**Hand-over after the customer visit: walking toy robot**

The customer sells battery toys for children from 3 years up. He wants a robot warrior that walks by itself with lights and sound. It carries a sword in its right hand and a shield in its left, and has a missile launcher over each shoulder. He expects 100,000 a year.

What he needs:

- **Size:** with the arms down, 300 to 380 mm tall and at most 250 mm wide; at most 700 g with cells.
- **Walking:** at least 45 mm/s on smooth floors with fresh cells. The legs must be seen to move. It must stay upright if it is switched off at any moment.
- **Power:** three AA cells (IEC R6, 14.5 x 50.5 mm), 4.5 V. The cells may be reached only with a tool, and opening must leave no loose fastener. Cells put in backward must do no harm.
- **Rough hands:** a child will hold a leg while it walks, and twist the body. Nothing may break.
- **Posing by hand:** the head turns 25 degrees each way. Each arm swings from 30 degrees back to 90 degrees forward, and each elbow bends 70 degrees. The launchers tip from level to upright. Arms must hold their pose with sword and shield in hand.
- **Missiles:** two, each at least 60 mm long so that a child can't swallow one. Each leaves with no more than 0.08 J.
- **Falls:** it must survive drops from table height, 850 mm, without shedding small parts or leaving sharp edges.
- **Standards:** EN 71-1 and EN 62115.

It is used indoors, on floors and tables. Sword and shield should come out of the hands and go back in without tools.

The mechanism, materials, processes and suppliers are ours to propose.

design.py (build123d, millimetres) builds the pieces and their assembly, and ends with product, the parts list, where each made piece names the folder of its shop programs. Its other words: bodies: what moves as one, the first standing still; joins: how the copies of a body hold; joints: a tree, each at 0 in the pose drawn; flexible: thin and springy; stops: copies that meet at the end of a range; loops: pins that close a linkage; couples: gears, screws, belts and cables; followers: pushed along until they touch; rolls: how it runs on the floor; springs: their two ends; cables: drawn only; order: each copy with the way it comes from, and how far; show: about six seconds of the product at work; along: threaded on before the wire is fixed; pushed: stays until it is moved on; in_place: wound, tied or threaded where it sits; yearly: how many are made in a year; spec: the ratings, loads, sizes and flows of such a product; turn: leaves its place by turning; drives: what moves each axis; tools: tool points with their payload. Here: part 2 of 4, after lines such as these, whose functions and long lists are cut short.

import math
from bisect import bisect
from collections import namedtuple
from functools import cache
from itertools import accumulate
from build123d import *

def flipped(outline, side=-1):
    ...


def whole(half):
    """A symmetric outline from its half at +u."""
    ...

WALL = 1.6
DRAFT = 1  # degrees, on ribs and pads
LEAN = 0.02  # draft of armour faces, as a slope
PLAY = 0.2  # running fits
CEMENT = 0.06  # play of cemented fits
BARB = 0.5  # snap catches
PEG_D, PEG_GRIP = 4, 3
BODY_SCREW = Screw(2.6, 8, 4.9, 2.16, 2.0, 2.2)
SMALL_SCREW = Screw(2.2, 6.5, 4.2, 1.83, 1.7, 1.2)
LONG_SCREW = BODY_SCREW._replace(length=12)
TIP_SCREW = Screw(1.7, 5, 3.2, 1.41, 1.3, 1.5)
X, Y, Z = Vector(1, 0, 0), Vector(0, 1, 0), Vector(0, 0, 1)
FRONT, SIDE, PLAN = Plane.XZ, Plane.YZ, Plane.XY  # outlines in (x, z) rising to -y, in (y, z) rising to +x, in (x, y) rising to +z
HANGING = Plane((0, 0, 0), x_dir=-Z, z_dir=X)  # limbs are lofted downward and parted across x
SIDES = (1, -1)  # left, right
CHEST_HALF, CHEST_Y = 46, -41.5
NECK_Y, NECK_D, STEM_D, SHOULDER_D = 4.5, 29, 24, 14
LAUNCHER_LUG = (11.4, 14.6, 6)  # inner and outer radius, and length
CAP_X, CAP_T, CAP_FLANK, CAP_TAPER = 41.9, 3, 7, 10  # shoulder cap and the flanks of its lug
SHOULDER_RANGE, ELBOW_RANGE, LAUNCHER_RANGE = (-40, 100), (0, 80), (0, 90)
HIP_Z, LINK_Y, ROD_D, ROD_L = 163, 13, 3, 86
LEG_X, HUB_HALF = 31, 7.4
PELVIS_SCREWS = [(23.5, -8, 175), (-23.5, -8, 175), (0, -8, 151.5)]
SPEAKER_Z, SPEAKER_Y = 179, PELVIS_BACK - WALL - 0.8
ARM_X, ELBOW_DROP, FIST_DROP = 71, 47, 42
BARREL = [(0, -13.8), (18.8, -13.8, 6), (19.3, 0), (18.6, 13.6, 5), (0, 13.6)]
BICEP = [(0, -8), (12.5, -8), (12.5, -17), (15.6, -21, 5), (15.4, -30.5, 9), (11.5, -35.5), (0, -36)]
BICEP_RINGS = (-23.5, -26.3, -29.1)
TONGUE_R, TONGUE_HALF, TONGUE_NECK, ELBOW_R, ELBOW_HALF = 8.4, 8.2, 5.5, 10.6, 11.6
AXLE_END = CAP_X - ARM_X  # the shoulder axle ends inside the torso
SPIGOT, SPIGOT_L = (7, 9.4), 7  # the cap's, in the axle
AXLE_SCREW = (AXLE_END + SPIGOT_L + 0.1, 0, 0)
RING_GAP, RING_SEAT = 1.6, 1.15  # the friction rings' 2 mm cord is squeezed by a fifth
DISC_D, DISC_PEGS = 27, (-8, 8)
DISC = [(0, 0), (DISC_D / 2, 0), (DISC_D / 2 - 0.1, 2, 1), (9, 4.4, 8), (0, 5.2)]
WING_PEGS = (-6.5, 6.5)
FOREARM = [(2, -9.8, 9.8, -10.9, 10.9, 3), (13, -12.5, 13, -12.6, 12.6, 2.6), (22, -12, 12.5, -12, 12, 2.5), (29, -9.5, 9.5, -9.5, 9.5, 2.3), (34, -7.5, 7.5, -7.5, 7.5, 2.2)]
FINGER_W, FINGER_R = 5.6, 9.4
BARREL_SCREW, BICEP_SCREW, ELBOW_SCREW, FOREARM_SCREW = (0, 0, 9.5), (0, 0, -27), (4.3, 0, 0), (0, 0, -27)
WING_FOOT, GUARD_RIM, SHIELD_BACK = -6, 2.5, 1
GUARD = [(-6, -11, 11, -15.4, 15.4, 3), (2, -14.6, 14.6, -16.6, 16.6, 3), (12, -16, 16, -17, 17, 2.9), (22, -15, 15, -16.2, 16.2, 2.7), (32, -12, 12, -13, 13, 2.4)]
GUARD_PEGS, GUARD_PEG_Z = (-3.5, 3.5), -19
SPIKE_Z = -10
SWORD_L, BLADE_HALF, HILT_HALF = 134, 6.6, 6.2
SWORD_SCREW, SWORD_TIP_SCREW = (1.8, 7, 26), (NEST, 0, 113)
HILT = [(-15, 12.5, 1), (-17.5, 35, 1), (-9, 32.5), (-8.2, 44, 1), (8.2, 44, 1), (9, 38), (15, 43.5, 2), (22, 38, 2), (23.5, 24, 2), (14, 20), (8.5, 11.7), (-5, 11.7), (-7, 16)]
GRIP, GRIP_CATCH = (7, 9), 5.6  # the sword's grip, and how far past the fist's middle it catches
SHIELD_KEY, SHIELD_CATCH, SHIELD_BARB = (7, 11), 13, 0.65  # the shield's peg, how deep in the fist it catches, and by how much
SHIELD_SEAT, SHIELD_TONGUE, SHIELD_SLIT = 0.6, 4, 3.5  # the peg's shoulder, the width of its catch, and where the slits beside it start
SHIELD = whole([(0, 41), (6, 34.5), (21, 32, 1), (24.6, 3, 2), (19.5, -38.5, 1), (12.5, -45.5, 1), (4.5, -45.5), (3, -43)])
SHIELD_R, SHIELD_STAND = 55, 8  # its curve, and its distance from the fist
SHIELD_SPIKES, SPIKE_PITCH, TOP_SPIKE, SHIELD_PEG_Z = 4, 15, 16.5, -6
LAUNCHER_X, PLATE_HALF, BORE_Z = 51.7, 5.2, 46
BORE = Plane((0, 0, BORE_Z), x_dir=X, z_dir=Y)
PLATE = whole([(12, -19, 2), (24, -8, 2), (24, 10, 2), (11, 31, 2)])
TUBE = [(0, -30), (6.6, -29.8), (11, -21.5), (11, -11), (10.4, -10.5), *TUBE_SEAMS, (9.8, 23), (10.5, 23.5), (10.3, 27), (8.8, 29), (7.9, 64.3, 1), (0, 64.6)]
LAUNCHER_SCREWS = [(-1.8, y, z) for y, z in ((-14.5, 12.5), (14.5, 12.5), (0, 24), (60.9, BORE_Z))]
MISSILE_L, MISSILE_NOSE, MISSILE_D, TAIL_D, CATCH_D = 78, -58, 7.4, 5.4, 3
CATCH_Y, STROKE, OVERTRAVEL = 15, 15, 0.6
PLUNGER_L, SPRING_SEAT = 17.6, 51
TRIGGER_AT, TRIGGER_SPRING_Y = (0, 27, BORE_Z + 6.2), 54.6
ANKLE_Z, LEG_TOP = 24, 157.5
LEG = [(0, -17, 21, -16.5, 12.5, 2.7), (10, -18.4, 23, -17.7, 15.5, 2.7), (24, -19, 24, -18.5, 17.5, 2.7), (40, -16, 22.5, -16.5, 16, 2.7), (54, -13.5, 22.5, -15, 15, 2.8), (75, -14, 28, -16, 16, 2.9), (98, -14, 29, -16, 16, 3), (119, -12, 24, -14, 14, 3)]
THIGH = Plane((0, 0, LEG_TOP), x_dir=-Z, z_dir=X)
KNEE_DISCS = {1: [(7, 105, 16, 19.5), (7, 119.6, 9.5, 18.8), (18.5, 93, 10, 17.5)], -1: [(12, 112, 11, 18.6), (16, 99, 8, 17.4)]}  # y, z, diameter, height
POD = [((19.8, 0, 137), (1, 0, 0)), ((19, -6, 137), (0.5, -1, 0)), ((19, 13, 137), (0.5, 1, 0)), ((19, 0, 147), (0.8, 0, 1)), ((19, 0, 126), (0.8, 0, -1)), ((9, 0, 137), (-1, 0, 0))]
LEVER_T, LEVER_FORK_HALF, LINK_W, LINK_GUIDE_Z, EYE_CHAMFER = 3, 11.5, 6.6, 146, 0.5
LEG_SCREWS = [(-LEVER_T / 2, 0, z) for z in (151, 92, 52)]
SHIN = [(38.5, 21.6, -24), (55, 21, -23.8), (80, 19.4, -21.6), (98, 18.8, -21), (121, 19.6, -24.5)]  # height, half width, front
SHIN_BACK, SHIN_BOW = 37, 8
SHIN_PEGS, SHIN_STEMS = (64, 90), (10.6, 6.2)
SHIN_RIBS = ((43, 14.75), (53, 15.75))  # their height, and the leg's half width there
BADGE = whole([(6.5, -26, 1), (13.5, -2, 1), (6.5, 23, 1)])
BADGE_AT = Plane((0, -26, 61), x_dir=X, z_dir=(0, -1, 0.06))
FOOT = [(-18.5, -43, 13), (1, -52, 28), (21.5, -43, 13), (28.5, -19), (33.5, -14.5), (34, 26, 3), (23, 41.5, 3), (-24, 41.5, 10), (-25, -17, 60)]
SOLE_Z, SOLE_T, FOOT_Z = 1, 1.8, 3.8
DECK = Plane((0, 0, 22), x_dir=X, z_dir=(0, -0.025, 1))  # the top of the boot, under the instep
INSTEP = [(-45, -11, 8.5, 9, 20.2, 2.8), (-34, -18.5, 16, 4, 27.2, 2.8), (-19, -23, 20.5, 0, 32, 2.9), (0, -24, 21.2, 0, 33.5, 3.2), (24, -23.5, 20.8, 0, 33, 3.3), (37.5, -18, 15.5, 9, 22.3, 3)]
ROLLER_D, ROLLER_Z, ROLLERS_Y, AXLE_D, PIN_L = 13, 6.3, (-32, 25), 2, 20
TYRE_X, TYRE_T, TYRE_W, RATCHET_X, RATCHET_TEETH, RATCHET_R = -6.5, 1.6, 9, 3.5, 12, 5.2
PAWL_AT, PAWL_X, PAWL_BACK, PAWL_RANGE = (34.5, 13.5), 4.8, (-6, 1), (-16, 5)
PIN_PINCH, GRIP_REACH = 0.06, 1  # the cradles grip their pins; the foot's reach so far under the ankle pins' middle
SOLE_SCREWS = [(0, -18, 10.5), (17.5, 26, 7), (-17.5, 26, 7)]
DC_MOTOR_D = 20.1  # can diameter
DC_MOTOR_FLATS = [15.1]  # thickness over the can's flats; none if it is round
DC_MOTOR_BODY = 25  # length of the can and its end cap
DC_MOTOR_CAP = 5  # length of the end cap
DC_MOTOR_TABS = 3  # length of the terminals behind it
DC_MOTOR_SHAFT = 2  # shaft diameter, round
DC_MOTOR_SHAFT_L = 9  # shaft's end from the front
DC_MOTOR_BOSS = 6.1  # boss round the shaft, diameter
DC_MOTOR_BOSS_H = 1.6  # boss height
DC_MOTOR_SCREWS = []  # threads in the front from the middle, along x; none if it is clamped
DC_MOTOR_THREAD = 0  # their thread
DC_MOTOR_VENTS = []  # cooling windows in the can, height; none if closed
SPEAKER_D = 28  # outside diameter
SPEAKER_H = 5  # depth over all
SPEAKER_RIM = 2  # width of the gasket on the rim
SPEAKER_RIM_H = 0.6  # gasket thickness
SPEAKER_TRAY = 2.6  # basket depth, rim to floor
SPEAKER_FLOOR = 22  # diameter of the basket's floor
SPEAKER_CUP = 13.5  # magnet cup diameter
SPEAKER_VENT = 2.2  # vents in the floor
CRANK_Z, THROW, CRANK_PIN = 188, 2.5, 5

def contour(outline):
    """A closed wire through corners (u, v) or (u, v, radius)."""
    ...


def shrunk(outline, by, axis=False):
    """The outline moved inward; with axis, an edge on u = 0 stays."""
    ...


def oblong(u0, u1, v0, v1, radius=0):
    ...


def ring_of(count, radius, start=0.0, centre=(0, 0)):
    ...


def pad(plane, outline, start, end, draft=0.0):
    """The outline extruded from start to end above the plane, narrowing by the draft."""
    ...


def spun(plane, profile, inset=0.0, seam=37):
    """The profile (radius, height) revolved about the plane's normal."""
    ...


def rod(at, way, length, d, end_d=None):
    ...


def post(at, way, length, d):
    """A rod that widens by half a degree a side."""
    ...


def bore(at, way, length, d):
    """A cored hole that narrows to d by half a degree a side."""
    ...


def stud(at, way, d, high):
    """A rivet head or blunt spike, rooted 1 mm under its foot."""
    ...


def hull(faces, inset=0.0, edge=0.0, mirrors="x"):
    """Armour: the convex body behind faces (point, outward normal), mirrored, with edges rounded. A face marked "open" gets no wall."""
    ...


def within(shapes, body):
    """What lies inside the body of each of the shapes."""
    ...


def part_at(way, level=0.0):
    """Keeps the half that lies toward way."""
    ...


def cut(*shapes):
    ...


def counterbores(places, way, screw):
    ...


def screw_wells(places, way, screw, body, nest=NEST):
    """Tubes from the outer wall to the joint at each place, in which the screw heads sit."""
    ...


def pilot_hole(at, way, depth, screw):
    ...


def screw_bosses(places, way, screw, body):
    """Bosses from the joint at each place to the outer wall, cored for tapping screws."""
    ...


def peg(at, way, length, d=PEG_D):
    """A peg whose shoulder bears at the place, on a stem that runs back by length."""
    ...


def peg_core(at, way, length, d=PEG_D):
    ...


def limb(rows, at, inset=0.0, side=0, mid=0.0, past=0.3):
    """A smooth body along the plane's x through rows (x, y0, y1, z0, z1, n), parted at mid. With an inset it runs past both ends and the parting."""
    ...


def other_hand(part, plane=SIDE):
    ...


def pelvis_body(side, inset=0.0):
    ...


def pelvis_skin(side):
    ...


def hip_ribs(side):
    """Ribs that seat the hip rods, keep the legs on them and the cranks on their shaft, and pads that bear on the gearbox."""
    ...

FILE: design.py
def make_pelvis_back():
    """With the speaker's seat and grille."""
    seat = Plane((0, SPEAKER_Y, SPEAKER_Z), x_dir=X, z_dir=Y)
    with BuildPart() as back:
        add(pelvis_skin(1))
        cut(pelvis_body(1, WALL))
        screw_wells(PELVIS_SCREWS, Y, BODY_SCREW, pelvis_body(1, WALL / 2))
        hip_ribs(1)
        add(spun(seat, [(12.2, 0), (14.1, 0), (14.1, -2), (15.3, -2), (15.3, 1.2), (12.2, 1.2)]))
        grille = [(0, 0), *ring_of(6, 4.8), *ring_of(12, 9.5)]
        cut(*[rod((x, SPEAKER_Y, SPEAKER_Z + z), Y, 5, 2.8) for x, z in grille])
    return back.part


# ---- Arms


@cache
def upper_arm_body(inset=0.0):
    elbow = SIDE.shift_origin((0, 0, -ELBOW_DROP))
    neck = [((TONGUE_HALF - 0.3, 0, -40), (1, 0, 0)), ((0, TONGUE_NECK, -40), (LEAN, 1, 0)), ((0, 0, -30), (0, 0, 1)), ((0, 0, -ELBOW_DROP), (0, 0, -1))]
    with BuildPart() as body:
        add(spun(PLAN, BICEP, inset, 0))
        part_at(X, BARREL[0][1] + 0.3 + inset)
        add([spun(SIDE, BARREL, inset), hull(neck, inset, mirrors="xy")])
        add(spun(elbow, [(0, -TONGUE_HALF), (TONGUE_R - 0.2, -TONGUE_HALF, 0.6), (TONGUE_R, 0), (TONGUE_R - 0.2, TONGUE_HALF, 0.6), (0, TONGUE_HALF)], inset))
    return body.part


@cache
def upper_arm_skin(side):
    with BuildPart() as skin:
        add(upper_arm_body())
        add([spun(PLAN, [(13, z - 1), (15.1, z - 1), (15.9, z - 0.5), (15.9, z + 0.5), (15.1, z + 1), (13, z + 1)], seam=0) for z in BICEP_RINGS])
        part_at(X * side)
        if side < 0:
            cut(pad(SIDE, oblong(-20, 20, -40, -17), BARREL[0][1] + 0.3, -20))  # clear of the launcher
            land, r = LAUNCHER_X + PLATE_HALF - RING_SEAT - ARM_X, SHOULDER_D / 2  # only this greased land touches the launcher, so the arm doesn't drag it round
            add(spun(SIDE, [(0, -13), (r + 1.5, -13), (r + 1.4, land), (r + 0.02, land), (r - 0.12, AXLE_END + 0.4), (r - 0.5, AXLE_END), (0, AXLE_END)]))  # axle
    return skin.part


def upper_arm_joint(side):
    """The sleeve on the elbow pin, and the seats of the wing's pegs with a rib on each side."""
    ribs = [pad(SIDE, oblong(u - 0.5, u + 0.5, math.sqrt(14.6**2 - u * u), 20), 0, 14 * side, -0.55) for u in (y + s * (PEG_D / 2 + 0.8) for y in WING_PEGS for s in SIDES)]
    add(within(ribs, upper_arm_body(WALL / 2)))
    add(within([post((0, 0, -ELBOW_DROP), X * side, 9, 11)], upper_arm_body(WALL / 2)))
    cut(rod((-10 * side, 0, -ELBOW_DROP), X * side, 20, 8.6, 8.2))
    cut(*[rod((0, y, 13), Z, 10, PEG_D + CEMENT) for y in WING_PEGS])


def spigot(start, length, grow=0.0):
    """The cap's spigot, or its socket in the axle."""
    across, high = (size / 2 + grow for size in SPIGOT)
    return pad(SIDE, oblong(-across, across, -high, high, 2.5 + grow), start, start + length, 0.55)


def axle_socket():
    return spigot(AXLE_END, SPIGOT_L + 0.1, -0.015)


def make_upper_arm_inner():
    with BuildPart() as half:
        add(upper_arm_skin(-1))
        cut(upper_arm_body(WALL), post(Vector(AXLE_SCREW) + X * LONG_SCREW.floor, X, 10, SHOULDER_D - 3.4))
        cut(axle_socket(), rod(AXLE_SCREW, X, 3, LONG_SCREW.d + 0.3))
        screw_bosses([BARREL_SCREW], -X, BODY_SCREW, upper_arm_body(WALL / 2))
        screw_wells([BICEP_SCREW], -X, BODY_SCREW, upper_arm_body(WALL / 2))
        upper_arm_joint(-1)
    return half.part


def make_upper_arm_outer():
    with BuildPart() as half:
        add(upper_arm_skin(1))
        cut(upper_arm_body(WALL))
        screw_wells([BARREL_SCREW], X, BODY_SCREW, upper_arm_body(WALL / 2))
        screw_bosses([BICEP_SCREW], X, BODY_SCREW, upper_arm_body(WALL / 2))
        upper_arm_joint(1)
        cut(*[rod((10, y, 0), X, 5, PEG_D - 1 + CEMENT) for y in DISC_PEGS])  # the disc's pegs
        cut(rod((10, 0, 0), X, 5, LONG_SCREW.head + 1.5))  # the way to the axle's screw, under the disc
    return half.part


@cache
def shoulder_disc_skin():
    with BuildPart() as skin:
        add(spun(PLAN, DISC))
        with Locations((0, 0, 4.95)):
            Torus(3.6, 0.45)
        with Locations((0, 0, 4.6)):
            Torus(7, 0.45)
    return skin.part


def make_shoulder_disc():
    with BuildPart() as disc:
        add(shoulder_disc_skin())
        cut(spun(PLAN, [(0, -1), (DISC_D / 2 - 1.4, -1), (DISC_D / 2 - 1.5, 1.2), (8.6, 3, 7), (0, 3.8)]))
        add([peg((0, y, 0), -Z, 3.6, PEG_D - 1) for y in DISC_PEGS])
    return disc.part


def make_shoulder_cap():
    """Drawn home from outside once the torso is shut, it squeezes both friction rings."""
    with BuildPart() as cap:
        with BuildSketch(SIDE.offset(-CAP_T)):
            Circle(10)
            Polygon(*whole([tuple(Vector(CAP_FLANK, along).rotate(Axis.Z, CAP_TAPER))[:2] for along in (2, 18)]), align=None)
        extrude(amount=CAP_T, taper=0.6)
        rim = CHEST_HALF - WALL - RING_GAP - CAP_X
        add(spun(SIDE, [(7.2, -0.5), (9.7, -0.5), (9.7, rim), (7.2, rim)]))
        add(spigot(0, SPIGOT_L))
        chamfer(cap.faces().sort_by(Axis.X)[-1].edges(), 0.5)
        cut(pilot_hole((SPIGOT_L, 0, 0), -X, SPIGOT_L + CAP_T + 1, LONG_SCREW))
    return cap.part


def wing_body(inset=0.0):
    faces = [((0, 0, 36.5), (0.03, 0, 1)), ((27, 0, 35.7), (0.5, 0, 1)), ((0, 11, 36.5), (0.09, 1, 1)), ((0, 23.5, 21), (0.03, 1, 0.2)), ((20, 23, 21), (0.25, 1, 0.2))]
    faces += [((-11, 0, 20), (-1, 0, 0.03)), ((38, 0, 29), (1, 0, 0.05), "open"), ((0, 0, WING_FOOT), (0, 0, -1), "open")]
    return hull(faces, inset, mirrors="y")


@cache
def wing_skin():
    with BuildPart() as skin:
        add(wing_body())
        for x in (1, 19):
            roof = Plane((x, 0, 36.5 - 0.03 * x), x_dir=(1, 0, -0.03), z_dir=(0.03, 0, 1))
            add([pad(roof, oblong(-6.5, 6.5, -6.5, 6.5), -0.5, 0.7, 25), stud(roof.origin + Z * 0.8, Z, 6.4, 4)])
            add([pad(roof, oblong(-4.5, 4.5, s * 7.3, s * 8.7), -0.5, 0.5, 15) for s in SIDES])  # bars beside the spike
        cut(pad(roof, oblong(-9.4, -8.6, -13, 13), -0.3, 1, -10))  # seam between the spikes
        for s in SIDES:
            bevel = Plane((0, s * 11, 36.5), x_dir=(1, -s * 0.06, -0.03), z_dir=(0.09, s, 1))
            add(pad(bevel, [(8, s * 3), (29, s * 3), (29, s * 9), (20, s * 9), (17, s * 12), (12, s * 12)], -0.5, 0.6, 30))
            add([pad(bevel, oblong(u, u + 1.6, s * 13, s * 5), -0.5, 0.6, 20) for u in (-5, -1.5, 2)])
            add([stud(bevel.from_local_coords((u, s * 2.4)) + Z * 0.25, Z, 1.4, 0.5) for u in (-6, -3, 0, 3, 6)])  # rivets
            on_skirt = lambda x, z: Vector(x, s * (23.5 - 0.03 * x - 0.2 * (z - 21) + 0.02), z)
            steps = [(on_skirt(x0, z0), on_skirt(x1, z1)) for x0, z0, x1, z1 in ((9.5, 20, 13.5, 16), (5, 20, 10.5, 14.5), (0.5, 20, 8, 12.5), (-4, 20, 6, 10), (-8.5, 20, 4.5, 7), (-8.5, 15.5, 3, 4), (-8.5, 11, 1.5, 1), (-8.5, 6.5, -0.5, -1.5))]
            cut(*[Solid.extrude(Face(Wire.make_polygon([a, b, b + Vector(0, s * 0.08, -2.8), a + Vector(0, s * 0.08, -2.8)])), Y * s * 2) for a, b in steps])  # slanting louvres
    return skin.part


def make_wing():
    with BuildPart() as wing:
        add(wing_skin())
        cut(wing_body(WALL))
        cut(pad(FRONT, [(2, -8), (9, 6), (34, 17), (40, 33), (45, 33), (45, -8)], -35, 35))
        cut(pad(SIDE, [(-21, -12), (-19.6, 19.6, 18), (19.6, 19.6, 18), (21, -12)], -14, -8.2))  # arch over the shoulder
        ribs = [pad(PLAN, outline, 13, 37, -0.55) for outline in (oblong(-0.55, 0.55, -13, 13), *[oblong(-12, 8, y - 0.55, y + 0.55) for y in WING_PEGS])]
        add([rib.cut(spun(SIDE, BARREL, -2 * CEMENT), pad(PLAN, oblong(-14, -8.2, -20, 20), 0, 19.6)) for rib in within(ribs, wing_body(WALL / 2))])  # saddle ribs, cemented to the shoulder
        add([peg((0, y, 19), -Z, 16.7) for y in WING_PEGS])
        cut(*[peg_core((0, y, 19), -Z, 15.8) for y in WING_PEGS])
    return wing.part


@cache
def fist_body(side, inset=0.0):
    palm = [((10.4, 0, -40), (1, 0, 0)), ((-6, 0, -40), (-1, 0, 0)), ((0, 10.5, -42), (0.03, 1, 0.18)), ((0, 10.5, -42), (-0.03, 1, 0.18)), ((0, 0, -31), (0.03, 0, 1)), ((0, 0, -31), (-0.03, 0, 1)), ((0, 0, -46), (0.03, 0, -1)), ((0, 0, -46), (-0.03, 0, -1))]
    grip = Plane((0, 0, -FIST_DROP), x_dir=X, z_dir=Y)
    fingers = [(0, -2 * FINGER_W - 0.3), (FINGER_R - 1, -2 * FINGER_W, 1.2)]
    if not inset:
        fingers = fingers[:1] + [(FINGER_R + 0.6, -2 * FINGER_W, 2.6)]
        for k in (-1, 0, 1):
            fingers += [(FINGER_R + 0.6, k * FINGER_W - 1.1, 2.4), (FINGER_R - 0.8, k * FINGER_W), (FINGER_R + 0.6, k * FINGER_W + 1.1, 2.4)]
        fingers += [(FINGER_R + 0.6, 2 * FINGER_W, 2.6), (0, 2 * FINGER_W + 0.3)]
    else:
        fingers = [(0, -2 * FINGER_W - 0.3), (FINGER_R - 0.4, -2 * FINGER_W, 2.6), (FINGER_R - 0.4, 2 * FINGER_W, 2.6), (0, 2 * FINGER_W + 0.3)]
    with BuildPart() as body:
        add([hull(palm, inset, 4, mirrors="y"), spun(grip, fingers, inset, 0 if side < 0 else 180)])
        add(spun(SIDE, [(0, -ELBOW_HALF), (ELBOW_R - 0.2, -ELBOW_HALF, 2), (ELBOW_R, 0), (ELBOW_R - 0.2, ELBOW_HALF, 2), (0, ELBOW_HALF)], inset))  # elbow
    return body.part


@cache
def forearm_body(side, inset=0.0):
    with BuildPart() as body:
        add(fist_body(side, inset))
        part_at(X * side, -bool(inset))
        add(limb(FOREARM, HANGING, inset, side))
    return body.part


@cache
def forearm_skin(side):
    with BuildPart() as skin:
        add(forearm_body(side))
        ribs = [pad(SIDE, oblong(-15, -7.5, z, z + 1.5), 0, side * 14, DRAFT) for z in (-14, -16.4, -18.8, -21.2)]
        add(within(ribs, limb(FOREARM, HANGING, -0.6, side)))
        if side < 0:
            thumb = [((-10.6, 0, -40), (-1, 0, 0.1)), ((0, -11, -40), (-0.03, -1, 0)), ((0, -4.6, -40), (-0.03, 1, 0)), ((0, 0, -33), (-0.2, 0, 1)), ((0, 0, -45), (-0.03, 0, -1)), ((5, 0, 0), (1, 0, 0))]
            add(hull(thumb, 0, 2.9, mirrors=""))
            part_at(-X)
    return skin.part


def forearm_half(side, hand):
    """side: outer (1) or inner (-1) half; hand: left (1), which takes the shield's peg, or right (-1), which takes the sword's grip."""
    with BuildPart() as half:
        add(forearm_skin(side))
        cut(forearm_body(side, WALL))
        edge = TONGUE_NECK + 0.02
        bent = [tuple(Vector(-edge, v).rotate(Axis.Z, ELBOW_RANGE[1]))[:2] for v in (18, 0)]
        cut(pad(SIDE, [(0, 0), (edge, 0), (edge, 14), (-18, 14), *bent], -TONGUE_HALF - PLAY, TONGUE_HALF + PLAY))  # gap for the upper arm; its ends are the elbow's stops
        if side < 0:
            add(rod((-ELBOW_HALF + 1, 0, 0), X, ELBOW_HALF + TONGUE_HALF - 4.6, 8, 7.6))  # elbow pin
            add(rod((-TONGUE_HALF - RING_GAP, 0, 0), -X, 1, 13))  # the friction ring's seat
            cut(*counterbores([ELBOW_SCREW], -X, BODY_SCREW), bore((6, 0, 0), -X, 8, BODY_SCREW.d + 0.3))
            screw_wells([FOREARM_SCREW], -X, BODY_SCREW, forearm_body(side, WALL / 2))
        else:
            add([rod((ELBOW_HALF - 1, 0, 0), -X, ELBOW_HALF - TONGUE_HALF - 1, 13), rod((TONGUE_HALF + 0.5, 0, 0), -X, 4.1, 7.9, 7.8)])
            cut(pilot_hole((4.6, 0, 0), X, 6, BODY_SCREW))
            screw_bosses([FOREARM_SCREW], X, BODY_SCREW, forearm_body(side, WALL / 2))
            cut(*[rod((9, y, GUARD_PEG_Z), X, 6, PEG_D - 1 + CEMENT) for y in GUARD_PEGS])
        mouth = PLAN.offset(-FIST_DROP - FINGER_R - 0.6) if hand > 0 else Plane((0, -2 * FINGER_W, -FIST_DROP), x_dir=X, z_dir=Y)
        (wide, high), depth, span = (SHIELD_KEY, SHIELD_CATCH, 14) if hand > 0 else (GRIP, 2 * FINGER_W + GRIP_CATCH, 8.3)
        web = pad(Plane(mouth.origin, x_dir=mouth.z_dir, z_dir=X * side), oblong(depth - 1.25, depth - 0.05, -span, span), 0, 14, -0.55)
        add(within([web], forearm_body(side, WALL / 2)))  # the weapon's catch snaps in behind this web
        play, taper = (0.07, 0.55) if hand > 0 else (0.05, 0)  # the socket follows the draft of the shield's peg
        cut(pad(mouth, oblong(-wide / 2 - play, wide / 2 + play, -high / 2 - play, high / 2 + play), -2, depth + 0.3, taper))
    return half.part


def make_left_forearm_outer():
    return forearm_half(1, 1)


def make_left_forearm_inner():
    return forearm_half(-1, 1)


def make_right_forearm_outer():
    return other_hand(forearm_half(1, -1))


def make_right_forearm_inner():
    return other_hand(forearm_half(-1, -1))


@cache
def guard_skin():
    with BuildPart() as skin:
        add(limb(GUARD, HANGING, 0, 1))
        add(within([pad(SIDE, whole([(0, -29), (6, -22), (8.5, -5), (0, 3)]), 8, 22, 1)], limb(GUARD, HANGING, -0.8, 1)))
        add(stud((17.4, 0, SPIKE_Z), X, 10.4, 7.6))
        part_at(X, GUARD_RIM)
    return skin.part


def make_forearm_guard():
    with BuildPart() as guard:
        add(guard_skin())
        cut(limb(GUARD, HANGING, WALL, 1), rod((14.5, 0, SPIKE_Z), X, 7.6, 9.4, 1.2))
        cut(pad(FRONT, [(0, -17.5), (12.2, -3.6), (12.2, 12), (0, 12)], -20, 20))  # clear of the elbow
        add([peg((12.3, y, GUARD_PEG_Z), -X, 3.8, PEG_D - 1) for y in GUARD_PEGS])
    return guard.part


# ---- Weapons


@cache
def sword_skin():
    """The half at +x; the grip's middle is the origin and the blade points to +z."""
    with BuildPart() as skin:
        add(pad(SIDE, HILT, 0, HILT_HALF - 1.5, 3))
        add(pad(SIDE, [(-6.5, 15), (-6.5, 42), (6.5, 42), (7, 33), (15, 38), (19, 26), (10, 21), (6, 15)], HILT_HALF - 2, HILT_HALF, 25))
        add(pad(SIDE, [(-14, 16), (-16, 33), (-9.5, 31), (-9.5, 19)], HILT_HALF - 2, HILT_HALF - 0.3, 25))
        blade = [((2.9, 0, 80), (1, 0, 0)), ((0.9, BLADE_HALF, 80), (1, 0.55, 0)), ((0, BLADE_HALF, 80), (LEAN, 1, 0)), ((0, 0, 43), (0, 0, -1)), ((0, 0, 112), (0, 0, 1)), ((0, 0, 80), (-1, 0, 0))]
        add(hull(blade, mirrors="y"))
        head = whole([(6, 108.5), (11.6, 107.5, 0.6), (9.5, 125, 25), (0, SWORD_L + 1.5, 2.5)])
        add([pad(SIDE, head, 0, 0.9), Solid.make_loft([SIDE.offset(0.9) * contour(head), SIDE.offset(3.9) * contour(whole([(2, 109.5), (3.6, 109.3, 0.3), (3, 121, 8), (0, SWORD_L - 7, 0.6)]))], ruled=True)])
        r, end = GRIP[1] / 2, -GRIP_CATCH - 2.7
        spring = [(r - 2.8, end), (r - 2.8, 4.5), (r - 1.6, 4.5), (r - 1.6, end), (r - 0.3, end), (r + BARB, -GRIP_CATCH - 0.8), (r + BARB, -GRIP_CATCH - 0.3), (r, -GRIP_CATCH)]
        add(pad(SIDE, [(-r, 12.5), (-r, end + 0.8), (0.8 - r, end), *spring, (r, 12.5)], 0, GRIP[0] / 2, 0.6))  # grip with a sprung catch
    return skin.part


def sword_half(with_heads):
    with BuildPart() as half:
        add(sword_skin())
        room = pad(SIDE, shrunk(HILT, 1.5), -0.1, HILT_HALF - 3, 3)
        cut(room)
        inner = pad(SIDE, HILT, -2, HILT_HALF - 0.9)
        if with_heads:
            screw_wells([SWORD_SCREW], X, SMALL_SCREW, inner)
            cut(*counterbores([SWORD_TIP_SCREW], X, TIP_SCREW), rod(SWORD_TIP_SCREW, X, 2, TIP_SCREW.d + 0.3), rod(SWORD_TIP_SCREW, -X, 1, 2.2 * TIP_SCREW.d + PLAY))
        else:
            screw_bosses(flipped([SWORD_SCREW]), X, SMALL_SCREW, inner)
            add(rod(*flipped([SWORD_TIP_SCREW]), X, 1, 2.2 * TIP_SCREW.d))
            cut(rod(*flipped([SWORD_TIP_SCREW]), X, TIP_SCREW.length - TIP_SCREW.floor + 0.5, TIP_SCREW.pilot))
    return half.part


def make_sword_inner():
    return sword_half(True)


def make_sword_outer():
    return other_hand(sword_half(False))


def shield_face(rise):
    """All that lies behind the shield's curved face, raised by rise."""
    return Solid.make_cylinder(SHIELD_R + rise, 130, Plane((0, SHIELD_R - SHIELD_STAND - WALL, -65), x_dir=Y))


def on_shield(x, z, rise=0.0):
    return x, SHIELD_R - SHIELD_STAND - WALL - math.sqrt((SHIELD_R + rise) ** 2 - x * x), z


@cache
def shield_skin():
    raised = lambda outlines, rise: within([pad(FRONT, o, SHIELD_BACK, 15, 0.6) for o in outlines], shield_face(rise))
    horn = [(0, 23), (9.5, 24.5, 8), (16, 35, 14), (14, 46.5, 0.6), (11, 38, 5), (0, 35)]
    clamps = [flipped([(14, z - 3.8), (25.6 - d, z - 6), (24.6 - d, z + 6), (14, z + 3.3)], s) for z, d in ((16, 0), (-16, 1.2)) for s in SIDES]
    with BuildPart() as skin:
        add(raised([SHIELD], 1.1))
        cut(pad(FRONT, whole([(17.3, 28), (20.3, 3), (15.6, -35.5), (10.5, -41), (6.5, -41), (5, -38.5)]), 1, 15).cut(shield_face(0)))  # the field inside the rim
        add(raised(clamps, 2))
        add(raised([horn[1:-1] + flipped(horn[-2:0:-1])], 1.9))
        add(raised([whole([(8.2, 36.5), (0, 56.5, 1.2)])], 1.4))
        add(raised([whole([(5.2, 38.5), (0, 51)])], 2.4))
        add(spun(Plane(on_shield(0, 30.5), z_dir=-Y), [(0, 0), (6, 0), (5.6, 2.8), (4.2, 2.8), (3.8, 2.2), (3, 2.2), (2.6, 3), (0, 3)]))
        spikes = [on_shield(0, TOP_SPIKE - k * SPIKE_PITCH) for k in range(SHIELD_SPIKES)]
        add([rod(Vector(at) + Y, -Y, 2.1, 10.4, 10) for at in spikes])
        add([stud(Vector(at) - Y * 1.2, -Y, 7.8, 7) for at in spikes])
        add([stud(on_shield(s * 10.3, TOP_SPIKE - (k + 0.5) * SPIKE_PITCH), -Y, 5.6, 3.2) for k in range(SHIELD_SPIKES - 1) for s in SIDES])
        rivets = [(17, z, 2) for z in (15.6, -16.4)] + [(21.6 - d, z + dz, 2) for z, d in ((16, 0), (-16, 1.2)) for dz in (-2.8, 2.8)] + [(18.8, 29.9, 1.1), (18.8, -27, 1.1), (17.4, -36.6, 1.1), (10, -43.2, 1.1)]
        add([stud(on_shield(s * x, z, rise), -Y, 2.4, 0.8) for x, z, rise in rivets for s in SIDES] + [stud(on_shield(0, 42, 2.4), -Y, 2.4, 0.8)])
    return skin.part


def make_shield():
    """The fist's mouth lies on y = 0; the face looks to -y."""
    wide, high, end = SHIELD_KEY[0] / 2, SHIELD_KEY[1] / 2, SHIELD_CATCH + 2.6
    key, tongue = oblong(-wide, wide, SHIELD_PEG_Z - high, SHIELD_PEG_Z + high), SHIELD_TONGUE / 2
    stand = pad(FRONT, shrunk(key, -0.6), -SHIELD_SEAT, SHIELD_STAND + 0.5, -0.6)
    with BuildPart() as shield:
        add(shield_skin())
        cut(shield_face(-WALL))
        clear = pad(FRONT, shrunk(key, -0.8), SHIELD_STAND - 1, SHIELD_STAND + 8, -0.6)
        cut(*[rod(on_shield(0, TOP_SPIKE - k * SPIKE_PITCH, -WALL - 0.1), -Y, 6.8, 6, 1.1).cut(clear) for k in range(SHIELD_SPIKES)])
        add([stand, pad(FRONT, key, 0, -end, 0.55)])  # box peg
        barb = [(wide - 0.3, SHIELD_CATCH - 0.15), (wide + SHIELD_BARB, SHIELD_CATCH + 0.4), (wide + SHIELD_BARB, SHIELD_CATCH + 0.8), (wide - 0.3, end)]
        add(pad(PLAN, barb, SHIELD_PEG_Z + 0.4 - tongue, SHIELD_PEG_Z + tongue - 0.4))  # its catch, on a tongue in the side wall
        slits = [oblong(0, wide + 1, z - 0.5, z + 0.5) for z in (SHIELD_PEG_Z - tongue - 0.5, SHIELD_PEG_Z + tongue + 0.5)]
        cut(pad(FRONT, shrunk(key, WALL), -end, SHIELD_STAND, 0.55), *[pad(FRONT, slit, -end, -SHIELD_SLIT, 0.55) for slit in slits])
    return shield.part


# ---- Launchers


@cache
def launcher_body(inset=0.0):
    pylon = [((PLATE_HALF - 0.4, 0, 30), (1, 0, 0)), ((0, -9, 30), (LEAN, -1, 0)), ((0, 28, 30), (LEAN, 1, 0)), ((0, 0, 42), (0, 0, 1)), ((0, 20, 26), (LEAN, 0.1, -1))]
    with BuildPart() as body:
        add([pad(SIDE, shrunk(PLATE, inset), 0, s * (PLATE_HALF - inset), 1 if inset else 9) for s in SIDES])
        add(hull(pylon, inset))
        add(spun(BORE, [(0, -30), (6.6, -29.8), (11, -21.5), (9.8, 24), (8.8, 29), (7.9, 64.3), (0, 64.6)] if inset else TUBE, inset, 270))
    return body.part


@cache
def launcher_skin():
    fin = [(29.5, 7), (48, 16), (58, 16), (58, 7)]
    with BuildPart() as skin:
        add(launcher_body())
        add(pad(SIDE, [(y, BORE_Z + r) for y, r in ((-22.5, 10), (-10.5, 15.4), (-4, 15.4), (-4, 10))], -1.1, 1.1))  # front fin
        add(pad(SIDE, [(y, BORE_Z - r) for y, r in fin], -1, 1))  # lower tail fin
        for blade in (fin, [(-22, 10), (-14, 13), (17, 12), (19, 9)]):  # level tail fin and side strake
            add(Solid.make_loft([Plane((r, 0, BORE_Z), x_dir=Y, z_dir=X) * contour(oblong(y0, y1, -t, t)) for r, y0, y1, t in ((blade[0][1] - 0.2, blade[0][0], blade[3][0] + 0.3, 0.85), (blade[1][1], blade[1][0], blade[2][0], 0.65))], ruled=True))
        part_at(X)
        cut(launcher_stop_slot(), rod((PLATE_HALF - RING_SEAT, 0, 0), X, 2, SHOULDER_D + 5))  # and the friction ring's seat
    return skin.part

def launcher_half(with_heads):
    """The half at +x. Its inside is."""
    inner = launcher_body(WALL / 2)
    tail = MISSILE_NOSE + MISSILE_L
    with BuildPart() as half:
        add(launcher_skin())
        cut(launcher_body(WALL))
        across = lambda y, top=12: pad(SIDE, oblong(y, y + 1.2, BORE_Z - 12, BORE_Z + top), 0, 12, -0.5)
        add(within([across(-12), across(6), across(tail + 0.2, 3.16), across(SPRING_SEAT, 3.8)], inner))  # guides, plunger stop, spring seat
        add(within([pad(SIDE, oblong(tail + 1, SPRING_SEAT + 0.5, BORE_Z - 0.6, BORE_Z + 0.6), 3.7, 12, -0.6), pad(SIDE, oblong(tail + 1, TRIGGER_SPRING_Y + 2.2, BORE_Z - 4.9, BORE_Z - 3.7), 0, 12, -0.5)], inner))  # the plunger's rails
        add(within([post(Vector(TRIGGER_AT) + X * 1, X, 10, 4.6), post((0, 0, 0), X, PLATE_HALF - 1.2, SHOULDER_D + 6.4)], inner))
        cut(rod(TRIGGER_AT, X, 3.6, 2.4 + PLAY), rod((0, -32, BORE_Z), Y, 24, MISSILE_D + 0.4), rod((0, 4, BORE_Z), Y, 5, TAIL_D + 0.4), rod((0, tail - 1, BORE_Z), Y, 4, CATCH_D + 0.3))
        cut(pad(SIDE, oblong(28, 58.9, BORE_Z + 4, BORE_Z + 13), -1, 1))  # slot for the trigger
        cut(bore((0, 0, 0), X, PLATE_HALF, SHOULDER_D + PLAY))
        if with_heads:
            screw_wells(flipped(LAUNCHER_SCREWS), X, SMALL_SCREW, inner)
        else:
            screw_bosses(LAUNCHER_SCREWS, X, SMALL_SCREW, inner)
    return half.part


def launcher_stop_slot():
    """The torso's lug comes in from behind and runs in this quarter circle."""
    inner, outer, length = LAUNCHER_LUG
    a, b = inner - 0.3, math.hypot(outer, length) + 0.3
    return pad(SIDE, [(0, -a), (0, -b), (26, -b), (26, -8), (b - 1.8, -8), (b, -4), (b, length), (a, length), (a, -a, a - 0.1)], 3.2, PLATE_HALF + 1)


def make_launcher_left_half():
    return launcher_half(False)


def make_launcher_right_half():
    return other_hand(launcher_half(True))


def make_trigger():
    """The upper tail fin."""
    with BuildPart() as trigger:
        y, top = CATCH_Y, 6.3
        with BuildSketch(SIDE.shift_origin((0, 0, BORE_Z))):
            Polygon((y - 1.6, 3), (y + 0.2, CATCH_D / 2 + 0.3), (y + 1, CATCH_D / 2 + 0.3), (y + 1, 3.2), (21.1, 3.2), (21.3, 3.9), (25, 4.2), (30, 4.2), (50, 7), (52.8, 7), (52.8, 5.4), (53.7, 5.4), (53.7, 3.4), (55.5, 3.4), (55.5, 5.4), (56.6, 5.4), (58, 8), (58, 16), (48, 16), (29.2, 8.6), (28.2, 7), (25, 7.4), (y - 1.6, top - 0.6), align=None)
        extrude(amount=0.8, both=True)
        add(rod(Vector(TRIGGER_AT) - X * 3.4, X, 6.8, 2.4))
    return trigger.part


def make_plunger():
    reach = SPRING_SEAT - MISSILE_NOSE - MISSILE_L - OVERTRAVEL
    with BuildPart() as plunger:
        with BuildSketch(Plane.XY):
            Polygon((0, 0), (CATCH_D / 2, 0), (CATCH_D / 2, PLUNGER_L - 1.2), (3.5, PLUNGER_L - 1.15), (3.5, PLUNGER_L - 0.05), (1.9, PLUNGER_L), (1.7, reach - 0.1), (0, reach), align=None)
        revolve(axis=Axis.Y)
    return plunger.part


def make_missile():
    """Its nose is the origin."""
    neck = CATCH_Y - MISSILE_NOSE
    axis = Plane((0, 0, 0), x_dir=X, z_dir=Y)
    outline = [(0, 3.5), (3.3, 3.5), (6.6, 20), (MISSILE_D / 2, 20), (MISSILE_D / 2, 52), (TAIL_D / 2, 52), (TAIL_D / 2, neck - 2), (0, neck - 2)]
    with BuildPart() as missile:
        add(within([Solid.make_box(20, 80, 1.3, Plane((-10, 0, -0.65))), Solid.make_loft([PLAN.offset(z) * contour(oblong(-t, t, 0, 80)) for z, t in ((-8, 0.55), (0, 0.75), (8, 0.55))], ruled=True)], spun(axis, outline)))  # four ribs
        add(spun(axis, [(0, 0), (3.7, 0, 3.3), (3.7, 4, 0.5), (0, 4.1)]))  # a button, not a solid ball
        add([spun(axis, [(0, y), (d / 2, y + 0.1), (d / 2, y + 1.5), (0, y + 1.6)]) for y, d in ((19.4, 14), (35, MISSILE_D + 0.1), (51, MISSILE_D + 0.1), (61, TAIL_D + 0.1), (neck - 3.4, TAIL_D + 0.1))])
        add(spun(axis, [(0, neck - 2.5), (CATCH_D / 2, neck - 2.5), (CATCH_D / 2, neck + 1), (TAIL_D / 2, neck + 1.05), (TAIL_D / 2, neck + 2.4), (1.2, MISSILE_L), (0, MISSILE_L)]))
    return missile.part


# ---- Legs


def knee_disc(side, y, z, d, x):
    return spun(Plane((0, y, z), x_dir=Y, z_dir=X * side), [(0, 0), (d / 2 + 0.3, 0), (d / 2, x, 0.8), (d / 4 + 0.3, x), (d / 4, x - 0.6), (d / 7 + 0.3, x - 0.6), (d / 7, x + 0.2), (0, x + 0.2)])


@cache
def leg_skin(side):
    with BuildPart() as skin:
        add(limb(LEG, THIGH, 0, side))
        plates = [[(-22, 127), (-12, 127), (-10, 129), (-10, 131), (-22, 131)], [(-22, 133), (-13, 133), (-13, 143), (-15, 146), (-22, 146)], [(-13, 112), (16, 124), (26, 124), (26, 122), (16, 122), (-13, 110)]]
        add(within([pad(SIDE, o, 0, side * 22, 0.6) for o in plates], limb(LEG, THIGH, -0.5, side)))
        strip = [pad(SIDE, oblong(-24, -11, z0, z1), 0, side * x, DRAFT) for z0, z1, x in ((116, 142, 2.8), (122, 123.6, 7), (136, 137.6, 7))]
        add(within(strip, limb(LEG, THIGH, -1.1, side)))  # strip down the thigh's front, with its cross bars
        add([knee_disc(side, *disc) for disc in KNEE_DISCS[side]])
        if side > 0:  # a pod of three rockets
            add(hull(POD, 0, 1, mirrors=""))
            add([spun(Plane((19.2, y, 0)), [(0, 124.5), (2.4, 129, 2), (2.4, 143, 1.5), (0, 144.5)], seam=180) for y in (-2, 3.5, 9)])
            add(pad(SIDE, oblong(-5, 12, 136, 139), 19, 22.1, 5))
    return skin.part


def leg_half(side):
    inner = limb(LEG, THIGH, WALL / 2, side, past=0).fuse(Solid.make_box(3, 16, 110, Plane((-2.7 if side > 0 else -0.3, -8, 42))))
    with BuildPart() as half:
        add(leg_skin(side))
        cut(limb(LEG, THIGH, WALL, side))
        cut(*[rod((0, y, z), X * side, x - 2.2, d - 3, d - 3.6) for y, z, d, x in KNEE_DISCS[side]])
        if side > 0:
            cut(hull(POD, WALL, mirrors=""))
            add(within([pad(SIDE, oblong(-4.1, 4.1, z - 0.6, z + 0.6), LEVER_T / 2, 22, -0.55) for _, _, z in LEG_SCREWS], inner))  # the screws clamp the lever against these fins
            add(within([pad(SIDE, oblong(LINK_Y + LINK_W / 2 + 0.5, 26, LINK_GUIDE_Z - 0.6, LINK_GUIDE_Z + 0.6), 0, 22, -0.55)], inner))  # it keeps the link upright while the leg is hung on
            screw_bosses(LEG_SCREWS, X, BODY_SCREW, inner)
        else:
            screw_wells(LEG_SCREWS, -X, BODY_SCREW, inner, nest=0)
        cut(*[rod((0, -8, z), -Y, 10, PEG_D + 0.06) for z in SHIN_PEGS])
    return half.part


def make_left_leg_outer():
    return leg_half(1)


def make_left_leg_inner():
    return leg_half(-1)


def make_right_leg_outer():
    return other_hand(leg_half(1))


def make_right_leg_inner():
    return other_hand(leg_half(-1))


@cache
def shin_body(inset=0.0):
    back, past = SHIN_BACK + bool(inset), 1 if inset > 0 else 0
    wires = []
    for k, (z, half, front) in enumerate(SHIN):
        z += past * ((k == len(SHIN) - 1) - 4 * (k == 0))
        a, y = half - inset, front + inset
        corner, end = (a, y + SHIN_BOW - inset * 0.3), (a + 0.03 * (back - y), back)
        wires.append(Wire([Edge.make_three_point_arc((-corner[0], corner[1], z), (0, y, z), (*corner, z)), Edge.make_line((*corner, z), (*end, z)), Edge.make_line((*end, z), (-end[0], back, z)), Edge.make_line((-end[0], back, z), (-corner[0], corner[1], z))]))
    return Solid.make_loft(wires)


def calf_bulge(inset=0.0):
    faces = [((24.6, 8, 72), (1, -0.03, 0)), ((24.6, 7, 72), (1, -1.1, 0)), ((24.3, 10, 81), (1, -0.1, 0.5)), ((24.3, 10, 62), (1, -0.1, -0.6)), ((12, 0, 72), (-1, -0.05, 0)), ((0, SHIN_BACK + 5, 72), (0, 1, 0))]
    return hull(faces, inset, 3, mirrors="")


@cache
def shin_skin():
    with BuildPart() as skin:
        add(shin_body())
        add(within([pad(FRONT, whole([(6, 101.5), (15, 104.5), (16.8, 120.5)]), 12, 30, 1)], shin_body(-2)))  # knee cap
        add(within([pad(FRONT, whole([(3.5, 83), (8, 102)]), 12, 30)], shin_body(-1.1)))
        add(within([pad(FRONT, whole([(10, 39), (17, 59.5), (13, 63)]), 12, 30, 1)], shin_body(-1.4)))  # step round the badge's lower half
        add([pad(BADGE_AT, BADGE, -6, 0, 8), pad(BADGE_AT, shrunk(BADGE, 3), -0.5, 0.7, 20)])
        add(calf_bulge())
        add(within([pad(FRONT, oblong(20, 30, 70.5, 73.5), -2, -SHIN_BACK, -0.6)], calf_bulge(-0.7)))  # its cross bar
        cut(*[pad(FRONT, vent, 0, -9).cut(calf_bulge(0.5)) for vent in ([(21.3, 74.5), (23.3, 74.5), (21.3, 82)], [(21.6, 62), (23.3, 66), (23.3, 69.5), (21.6, 69.5)])])  # and its vents
        add(hull([((24, 22, 45), (1, -0.13, 0)), ((24, 22, 45), (1, -0.5, 0)), ((23, 22, 50), (0.3, -0.3, 1)), ((22, 0, 45), (-1, -0.03, 0)), ((22, 0, 37), (0, 0, -1)), ((0, 40, 45), (0, 1, 0))], mirrors=""))  # flared cuff
        part_at(-Y, -SHIN_BACK)
    return skin.part


def make_left_shin_armour():
    with BuildPart() as armour:
        add(shin_skin())
        cut(shin_body(WALL), calf_bulge(WALL), pad(BADGE_AT, shrunk(BADGE, 1.9), -7, -1.4, 8))
        ribs = [pad(FRONT, flipped(oblong(x + 0.3, 25, z - 0.5, z + 0.5), s), -SHIN_BACK, 26, -0.52) for z, x in SHIN_RIBS for s in SIDES]
        add(within(ribs, shin_body(WALL / 2)))  # they prop the side walls on the leg
        cut(pad(SIDE, [(-30, 122), (-17, 118), (-16.5, 115.5), (-5, 114.5), (-4, 99), (6, 97, 12), (22, 74, 30), (27, 56, 10), (SHIN_BACK + 0.5, 47), (45, 46), (45, 125), (-30, 125)], -35, 35))
        cut(pad(SIDE, [(-19.5, 38.48), (45, 39.6), (45, 30), (-19.5, 30)], -35, 35))
        add([peg((0, -14.1, z), Y, length) for z, length in zip(SHIN_PEGS, SHIN_STEMS)])
        cut(*[peg_core((0, -14.1, z), Y, length - 1) for z, length in zip(SHIN_PEGS, SHIN_STEMS)])
    return armour.part


def make_right_shin_armour():
    return other_hand(make_left_shin_armour())


def link_hubs():
    """Eyes on the hip rod and the ankle pin."""
    for z in (HIP_Z, ANKLE_Z):
        add(spun(SIDE.shift_origin((0, 0, z)), [(0, -HUB_HALF), (2.9, -HUB_HALF), (3.1, 0), (2.9, HUB_HALF), (0, HUB_HALF)]))
        cut(*[bore((s * HUB_HALF, 0, z), -X * s, HUB_HALF, ROD_D + PLAY - 0.05) for s in SIDES])
        cut(*[rod((s * HUB_HALF, 0, z), -X * s, 1, ROD_D + PLAY + 2 * EYE_CHAMFER, ROD_D - 1 + PLAY) for s in SIDES])


def make_leg_lever():
    """Carries the leg's shells."""
    edge, web = 6.3, LEVER_T / 2 - 0.2
    outline = [(3.4, ANKLE_Z - 2.5, 2), (edge, 42), (edge, 110), (8.8, HIP_Z + 3), (LEVER_FORK_HALF, CRANK_Z - 9), (LEVER_FORK_HALF, CRANK_Z - 3), (8.5, CRANK_Z + THROW + 1.6, 1)]
    with BuildPart() as lever:
        add(pad(SIDE, whole(outline), -LEVER_T / 2, LEVER_T / 2))
        for eye, bend, full, end in ((HIP_Z, 155.5, 153, 125), (ANKLE_Z, 42, 58, 95)):  # flanges at hip and ankle, against a knock from the side
            flange = [(0.8, eye), (2.8, eye), (edge - 0.1, bend), (edge - 0.1, end), (4.5, end), (4.5, bend)]
            past = math.copysign(1, eye - end)
            taper = pad(FRONT, whole([(web, end - past), (6.6, full), (6.6, eye + past)]), -8, 8)
            add(within([pad(SIDE, flipped(flange, s), 0, 7 * t, 0.6) for s in SIDES for t in SIDES], taper))
        link_hubs()
        cut(pad(SIDE, oblong(-CRANK_PIN / 2 - 0.05, CRANK_PIN / 2 + 0.05, CRANK_Z - THROW - CRANK_PIN / 2 - 0.5, CRANK_Z + 10, CRANK_PIN / 2), -2, 2))
        cut(*[rod((-2, 0, z), X, 4, 2.1 * BODY_SCREW.d + PLAY + 0.05) for _, _, z in LEG_SCREWS])
    return lever.part


def make_parallel_link():
    with BuildPart() as link:
        with BuildSketch(SIDE):
            SlotCenterPoint((0, (HIP_Z + ANKLE_Z) / 2), (0, HIP_Z), LINK_W)
        extrude(amount=LEVER_T / 2, both=True)
        link_hubs()
    return link.part


# ---- Feet


@cache
def foot_body(inset=0.0):
    with BuildPart() as body:
        add(pad(PLAN, shrunk(FOOT, inset), FOOT_Z - bool(inset), 26, 2.5))
        split(bisect_by=DECK.offset(-inset), keep=Keep.BOTTOM)
        if not inset:
            fillet(body.faces().sort_by(Axis.Z)[-1].edges(), 1.6)
        split(bisect_by=Plane((33.5, 0, 15), z_dir=(1, 0.13, 0.5)).offset(-inset), keep=Keep.BOTTOM)  # the outer flank
        add(instep(inset))
    return body.part


def instep(inset=0.0):
    return limb(INSTEP, Plane((0, 0, 0), x_dir=Y, z_dir=Z), inset, 1, mid=13, past=-inset)


@cache
def foot_skin():
    with BuildPart() as skin:
        add(foot_body())
        band = pad(PLAN, whole([(12, -43), (11, -18), (12.5, 36)]), 16, 38).cut(pad(PLAN, whole([(6, -36), (8, -28.5)]), 17, 40), pad(PLAN, whole([(8, -27), (8, -21)]), 20, 40))
        arches = [pad(PLAN, flipped([(16, -12), (25, -18), (25, 28), (16, 20)], s), 18, 38, 1) for s in SIDES]
        add(within([band, *arches], instep(-1)))
    return skin.part


def pin_places():
    """y, z and diameter of the pins that lie across each sole."""
    return [*[(y, ROLLER_Z, AXLE_D) for y in ROLLERS_Y], (*PAWL_AT, AXLE_D), (0, ANKLE_Z, ROD_D), (LINK_Y, ANKLE_Z, ROD_D)]


def cradle_slot(y, z, d, way):
    """It pinches a pin that comes from above (1) or below (-1) through its flared mouth.."""
    half, end = (d - PIN_PINCH) / 2, PIN_L / 2 + 0.1
    seat = pad(SIDE, oblong(y - half, y + half, *sorted((z - way * d / 2, z + way * 3)), half - 0.01), -end, end)
    return seat, pad(PLAN, oblong(-end, end, y - half, y + half), z + way * 0.3, z + way * 2, -30)


def make_left_foot():
    inner, (axles, ankle_pins) = foot_body(WALL / 2), (pin_places()[:3], pin_places()[3:])
    with BuildPart() as foot:
        add(foot_skin())
        cut(foot_body(WALL))
        screw_bosses(SOLE_SCREWS, Z, BODY_SCREW, inner)
        keepers = [pad(PLAN, flipped(oblong(8.2, 9.6, y - 2, y + 2), s), z + d / 2 + 0.05, 36, -0.5) for y, z, d in axles for s in SIDES]
        add(within(keepers, inner))  # they hold the axles in the sole's cradles
        for y, z, d in ankle_pins:  # forks that grip the ankle pins
            forks = [pad(PLAN, flipped(oblong(8, 9.6, y - 3.1, y + 3.1), s), z - GRIP_REACH, 36, -0.5) for s in SIDES]
            add([fork.cut(*cradle_slot(y, z, d, -1)) for fork in within(forks, inner)])
        lifted = Vector(PAWL_BACK).rotate(Axis.Z, PAWL_RANGE[0]) + Vector(PAWL_AT)
        ribs = [pad(PLAN, flipped(oblong(PAWL_X - 0.5, PAWL_X + 0.5, lifted.X - 2, 45), s), lifted.Y, 36, -0.5) for s in SIDES]
        add(within(ribs, inner))  # the pawl can't lift past these ribs, so it always falls back
        cut(pad(PLAN, oblong(-HUB_HALF - 0.4, HUB_HALF + 0.4, -LEVER_FORK_HALF - 0.9, LINK_Y + 6, 1), 27, 40))
    return foot.part


def make_right_foot():
    return other_hand(make_left_foot())


def sole_skin():
    return pad(PLAN, shrunk(FOOT, 0.2), FOOT_Z, SOLE_Z, DRAFT)


def make_left_sole():
    top = SOLE_Z + SOLE_T
    with BuildPart() as sole:
        add(sole_skin())
        add(pad(PLAN, shrunk(FOOT, WALL + 0.25), FOOT_Z - 0.1, FOOT_Z + 1.2))  # locating lip
        cut(pad(PLAN, shrunk(FOOT, WALL + 1.5), top, FOOT_Z + 2))
        for y, z, d in pin_places():
            add([pad(PLAN, flipped(oblong(HUB_HALF + PLAY, PIN_L / 2 + 1.3, y - d / 2 - 1.6, y + d / 2 + 1.6), s), top - 0.1, z + d / 2, 0.55) for s in SIDES])
            cut(*cradle_slot(y, z, d, 1))
            if z == ANKLE_Z:  # room for the foot's forks
                cut(pad(PLAN, oblong(-PIN_L / 2 - 0.1, PIN_L / 2 + 0.1, y - 4, y + 4), z - GRIP_REACH - 0.1, z + d))
        cut(*[pad(PLAN, oblong(-HUB_HALF - PLAY, HUB_HALF + PLAY, y - 6.2, y + 6.2), 0, top + 0.1) for y in ROLLERS_Y])
        add([rod((x, y, top - 0.1), Z, z - top + 0.1, 8.7, 8.4) for x, y, z in SOLE_SCREWS])
        cut(*counterbores(SOLE_SCREWS, -Z, BODY_SCREW), *[rod(at, -Z, 3, BODY_SCREW.d + 0.3) for at in SOLE_SCREWS])
    return sole.part


def make_right_sole():
    return other_hand(make_left_sole())


def roller_body(d):
    add(spun(SIDE, [(0, -HUB_HALF), (2.2, -HUB_HALF), (2.3, -0.8), (d / 2 - 1.5, -0.8), (d / 2 - 1.35, -7), (d / 2 - 0.07, -7), (d / 2, 0), (d / 2 - 0.07, 7), (d / 2 - 1.35, 7), (d / 2 - 1.5, 0.8), (2.3, 0.8), (2.2, HUB_HALF), (0, HUB_HALF)]))


def make_roller():
    with BuildPart() as roller:
        roller_body(ROLLER_D)
        cut(rod((-10, 0, 0), X, 20, AXLE_D + PLAY))
    return roller.part


def make_ratchet_roller():
    """Its teeth let it roll forward only.."""
    r = ROLLER_D / 2 - TYRE_T
    with BuildPart() as roller:
        add(spun(SIDE, [(0, -HUB_HALF), (2.2, -HUB_HALF), (2.3, 3), (r - 1.4, 3), (r - 1.25, -7), (r, -7), (r + 0.12, RATCHET_X), (r - 1, RATCHET_X), (r - 1, 6.2), (2.3, 6.2), (2.2, HUB_HALF), (0, HUB_HALF)]))
        teeth = [p for tip, root in zip(ring_of(RATCHET_TEETH, RATCHET_R + 0.6, 70), ring_of(RATCHET_TEETH, RATCHET_R - 0.5, 70)) for p in (root, tip)]
        add(pad(SIDE, teeth, RATCHET_X, 6.2))
        cut(rod((-10, 0, 0), X, 20, AXLE_D + PLAY))
    return roller.part


def make_tyre():
    with BuildPart() as tyre:
        with BuildSketch(SIDE.offset(TYRE_X)):
            Circle(ROLLER_D / 2)
            Circle(ROLLER_D / 2 - TYRE_T - 0.2, mode=Mode.SUBTRACT)  # it is stretched on
        extrude(amount=TYRE_W)
    return tyre.part


def make_pawl():
    """It falls on the ratchet by its own weight."""
    with BuildPart() as pawl:
        add(pad(SIDE, [(1, -1.6), (1, 2), PAWL_BACK, (-7.25, -2.88), (-5.4, -1.4)], 3.7, 6))
        add(spun(SIDE, [(0, -HUB_HALF), (2.1, -HUB_HALF), (2.3, PAWL_X), (2.2, HUB_HALF), (0, HUB_HALF)]))
        cut(rod((-10, 0, 0), X, 20, AXLE_D + PLAY))
    return pawl.part


# ---- Bought motor, speaker and switch


def dc_motor_helper(width, top, length):
    with BuildSketch(Plane.XY.offset(top)) as outline:
        Circle(width / 2)
        for flats in DC_MOTOR_FLATS:
            Rectangle(width + 1, flats + width - DC_MOTOR_D, mode=Mode.INTERSECT)
    return extrude(outline.sketch, -length)


def make_dc_motor_motor():
    top = Align.CENTER, Align.CENTER, Align.MAX
    with BuildPart() as motor:
        add(dc_motor_helper(DC_MOTOR_D, 0, DC_MOTOR_BODY - DC_MOTOR_CAP))
        fillet(motor.faces().sort_by(Axis.Z)[-1].edges(), 0.9)  # the can is drawn from sheet
        add(dc_motor_helper(DC_MOTOR_D - 1, DC_MOTOR_CAP - DC_MOTOR_BODY, DC_MOTOR_CAP))  # plastic end cap
        Cylinder(DC_MOTOR_BOSS / 2, DC_MOTOR_BOSS_H, align=(Align.CENTER, Align.CENTER, Align.MIN))
        Cylinder(DC_MOTOR_SHAFT / 2 + 0.02, 2 * DC_MOTOR_BOSS_H + 2, mode=Mode.SUBTRACT)
        with Locations((0, 0, -DC_MOTOR_BODY)):
            Cylinder(DC_MOTOR_BOSS / 2, DC_MOTOR_TABS / 2, align=top)  # rear bearing
        with Locations((-DC_MOTOR_D * 0.33, 0, -DC_MOTOR_BODY), (DC_MOTOR_D * 0.33, 0, -DC_MOTOR_BODY)):
            Box(0.4, DC_MOTOR_D * 0.1, DC_MOTOR_TABS, align=top)  # terminals
        for x in DC_MOTOR_SCREWS:
            with Locations((x, 0, 0)):
                Cylinder(DC_MOTOR_THREAD / 2, 6, mode=Mode.SUBTRACT)
        for high in DC_MOTOR_VENTS:
            with Locations((0, DC_MOTOR_D / 2, -high), (0, -DC_MOTOR_D / 2, -high)):
                Box(DC_MOTOR_D * 0.35, 4, high, mode=Mode.SUBTRACT)
    return motor.part


def make_dc_motor_shaft():
    with BuildPart() as shaft:
        with Locations((0, 0, -DC_MOTOR_BOSS_H - 0.9)):
            Cylinder(DC_MOTOR_SHAFT / 2, DC_MOTOR_SHAFT_L + DC_MOTOR_BOSS_H + 0.9, align=(Align.CENTER, Align.CENTER, Align.MIN))
        chamfer(shaft.edges().group_by(Axis.Z)[-1], 0.2)
    return shaft.part


def make_speaker_basket():
    a, b, g = SPEAKER_D / 2 - SPEAKER_RIM - 0.8, SPEAKER_FLOOR / 2, -SPEAKER_RIM_H
    with BuildPart() as basket:
        with BuildSketch(Plane.XZ):  # 0.5 mm sheet, pressed to a tray with a flat rim
            with BuildLine():
                Polyline((0, -SPEAKER_TRAY), (b, -SPEAKER_TRAY), (a, g), (SPEAKER_D / 2, g), (SPEAKER_D / 2, g - 0.5), (a + 0.5, g - 0.5), (b + 0.4, -SPEAKER_TRAY - 0.5), (0, -SPEAKER_TRAY - 0.5), close=True)
            make_face()
        revolve(axis=Axis.Z)
        with PolarLocations((SPEAKER_CUP + SPEAKER_FLOOR) / 4, 6):
            Cylinder(SPEAKER_VENT / 2, 100, mode=Mode.SUBTRACT)
        with Locations((0, 0, -SPEAKER_H)):
            Cylinder(SPEAKER_CUP / 2, SPEAKER_H - SPEAKER_TRAY, align=(Align.CENTER, Align.CENTER, Align.MIN))  # the magnet in its cup
        fillet(basket.edges().group_by(Axis.Z)[0], 0.5)
    return basket.part


def make_speaker_cone():
    a, g, c = SPEAKER_D / 2 - SPEAKER_RIM, -SPEAKER_RIM_H, SPEAKER_CUP * 0.36
    roll, low = 0.07 * SPEAKER_D, -SPEAKER_TRAY + 0.6
    with BuildPart() as cone:
        with BuildSketch(Plane.XZ):  # rim, roll, cone and dome: one curve drawn twice, 0.25 mm apart
            with BuildLine():
                for up in (0, 0.25):
                    Line((a - 0.02, g + up), (a - 0.8, g + up))
                    ThreePointArc((a - 0.8, g + up), (a - 0.8 - roll / 2, g + up + 0.1 * roll), (a - 0.8 - roll, g + up))
                    Line((a - 0.8 - roll, g + up), (c, low + up))
                    ThreePointArc((c, low + up), (c / 2, low + up + 0.19 * c), (0, low + up + 0.25 * c))
                Line((a - 0.02, g), (a - 0.02, g + 0.25))
                Line((0, low + 0.25 * c), (0, low + 0.25 * c + 0.25))
            make_face()
        revolve(axis=Axis.Z)
    return cone.part


def make_speaker_gasket():
    with BuildPart() as gasket:
        Cylinder(SPEAKER_D / 2, SPEAKER_RIM_H, align=(Align.CENTER, Align.CENTER, Align.MAX))
        Cylinder(SPEAKER_D / 2 - SPEAKER_RIM, SPEAKER_RIM_H, align=(Align.CENTER, Align.CENTER, Align.MAX), mode=Mode.SUBTRACT)
    return gasket.part


def make_speaker_terminals():
    wide = (SPEAKER_FLOOR - SPEAKER_CUP) / 2 - 0.6
    with BuildPart() as terminals:
        with Locations((0, -(SPEAKER_FLOOR + SPEAKER_CUP) / 4, -SPEAKER_TRAY - 0.5)):
            Box(SPEAKER_CUP * 0.38, wide, 0.6, align=(Align.CENTER, Align.CENTER, Align.MAX))
        with Locations((-SPEAKER_CUP * 0.1, -(SPEAKER_FLOOR + SPEAKER_CUP) / 4, -SPEAKER_TRAY - 1.1), (SPEAKER_CUP * 0.1, -(SPEAKER_FLOOR + SPEAKER_CUP) / 4, -SPEAKER_TRAY - 1.1)):
            Cylinder(min(wide, SPEAKER_CUP * 0.2) * 0.4, 0.2, align=(Align.CENTER, Align.CENTER, Align.MAX))  # solder
    return terminals.part
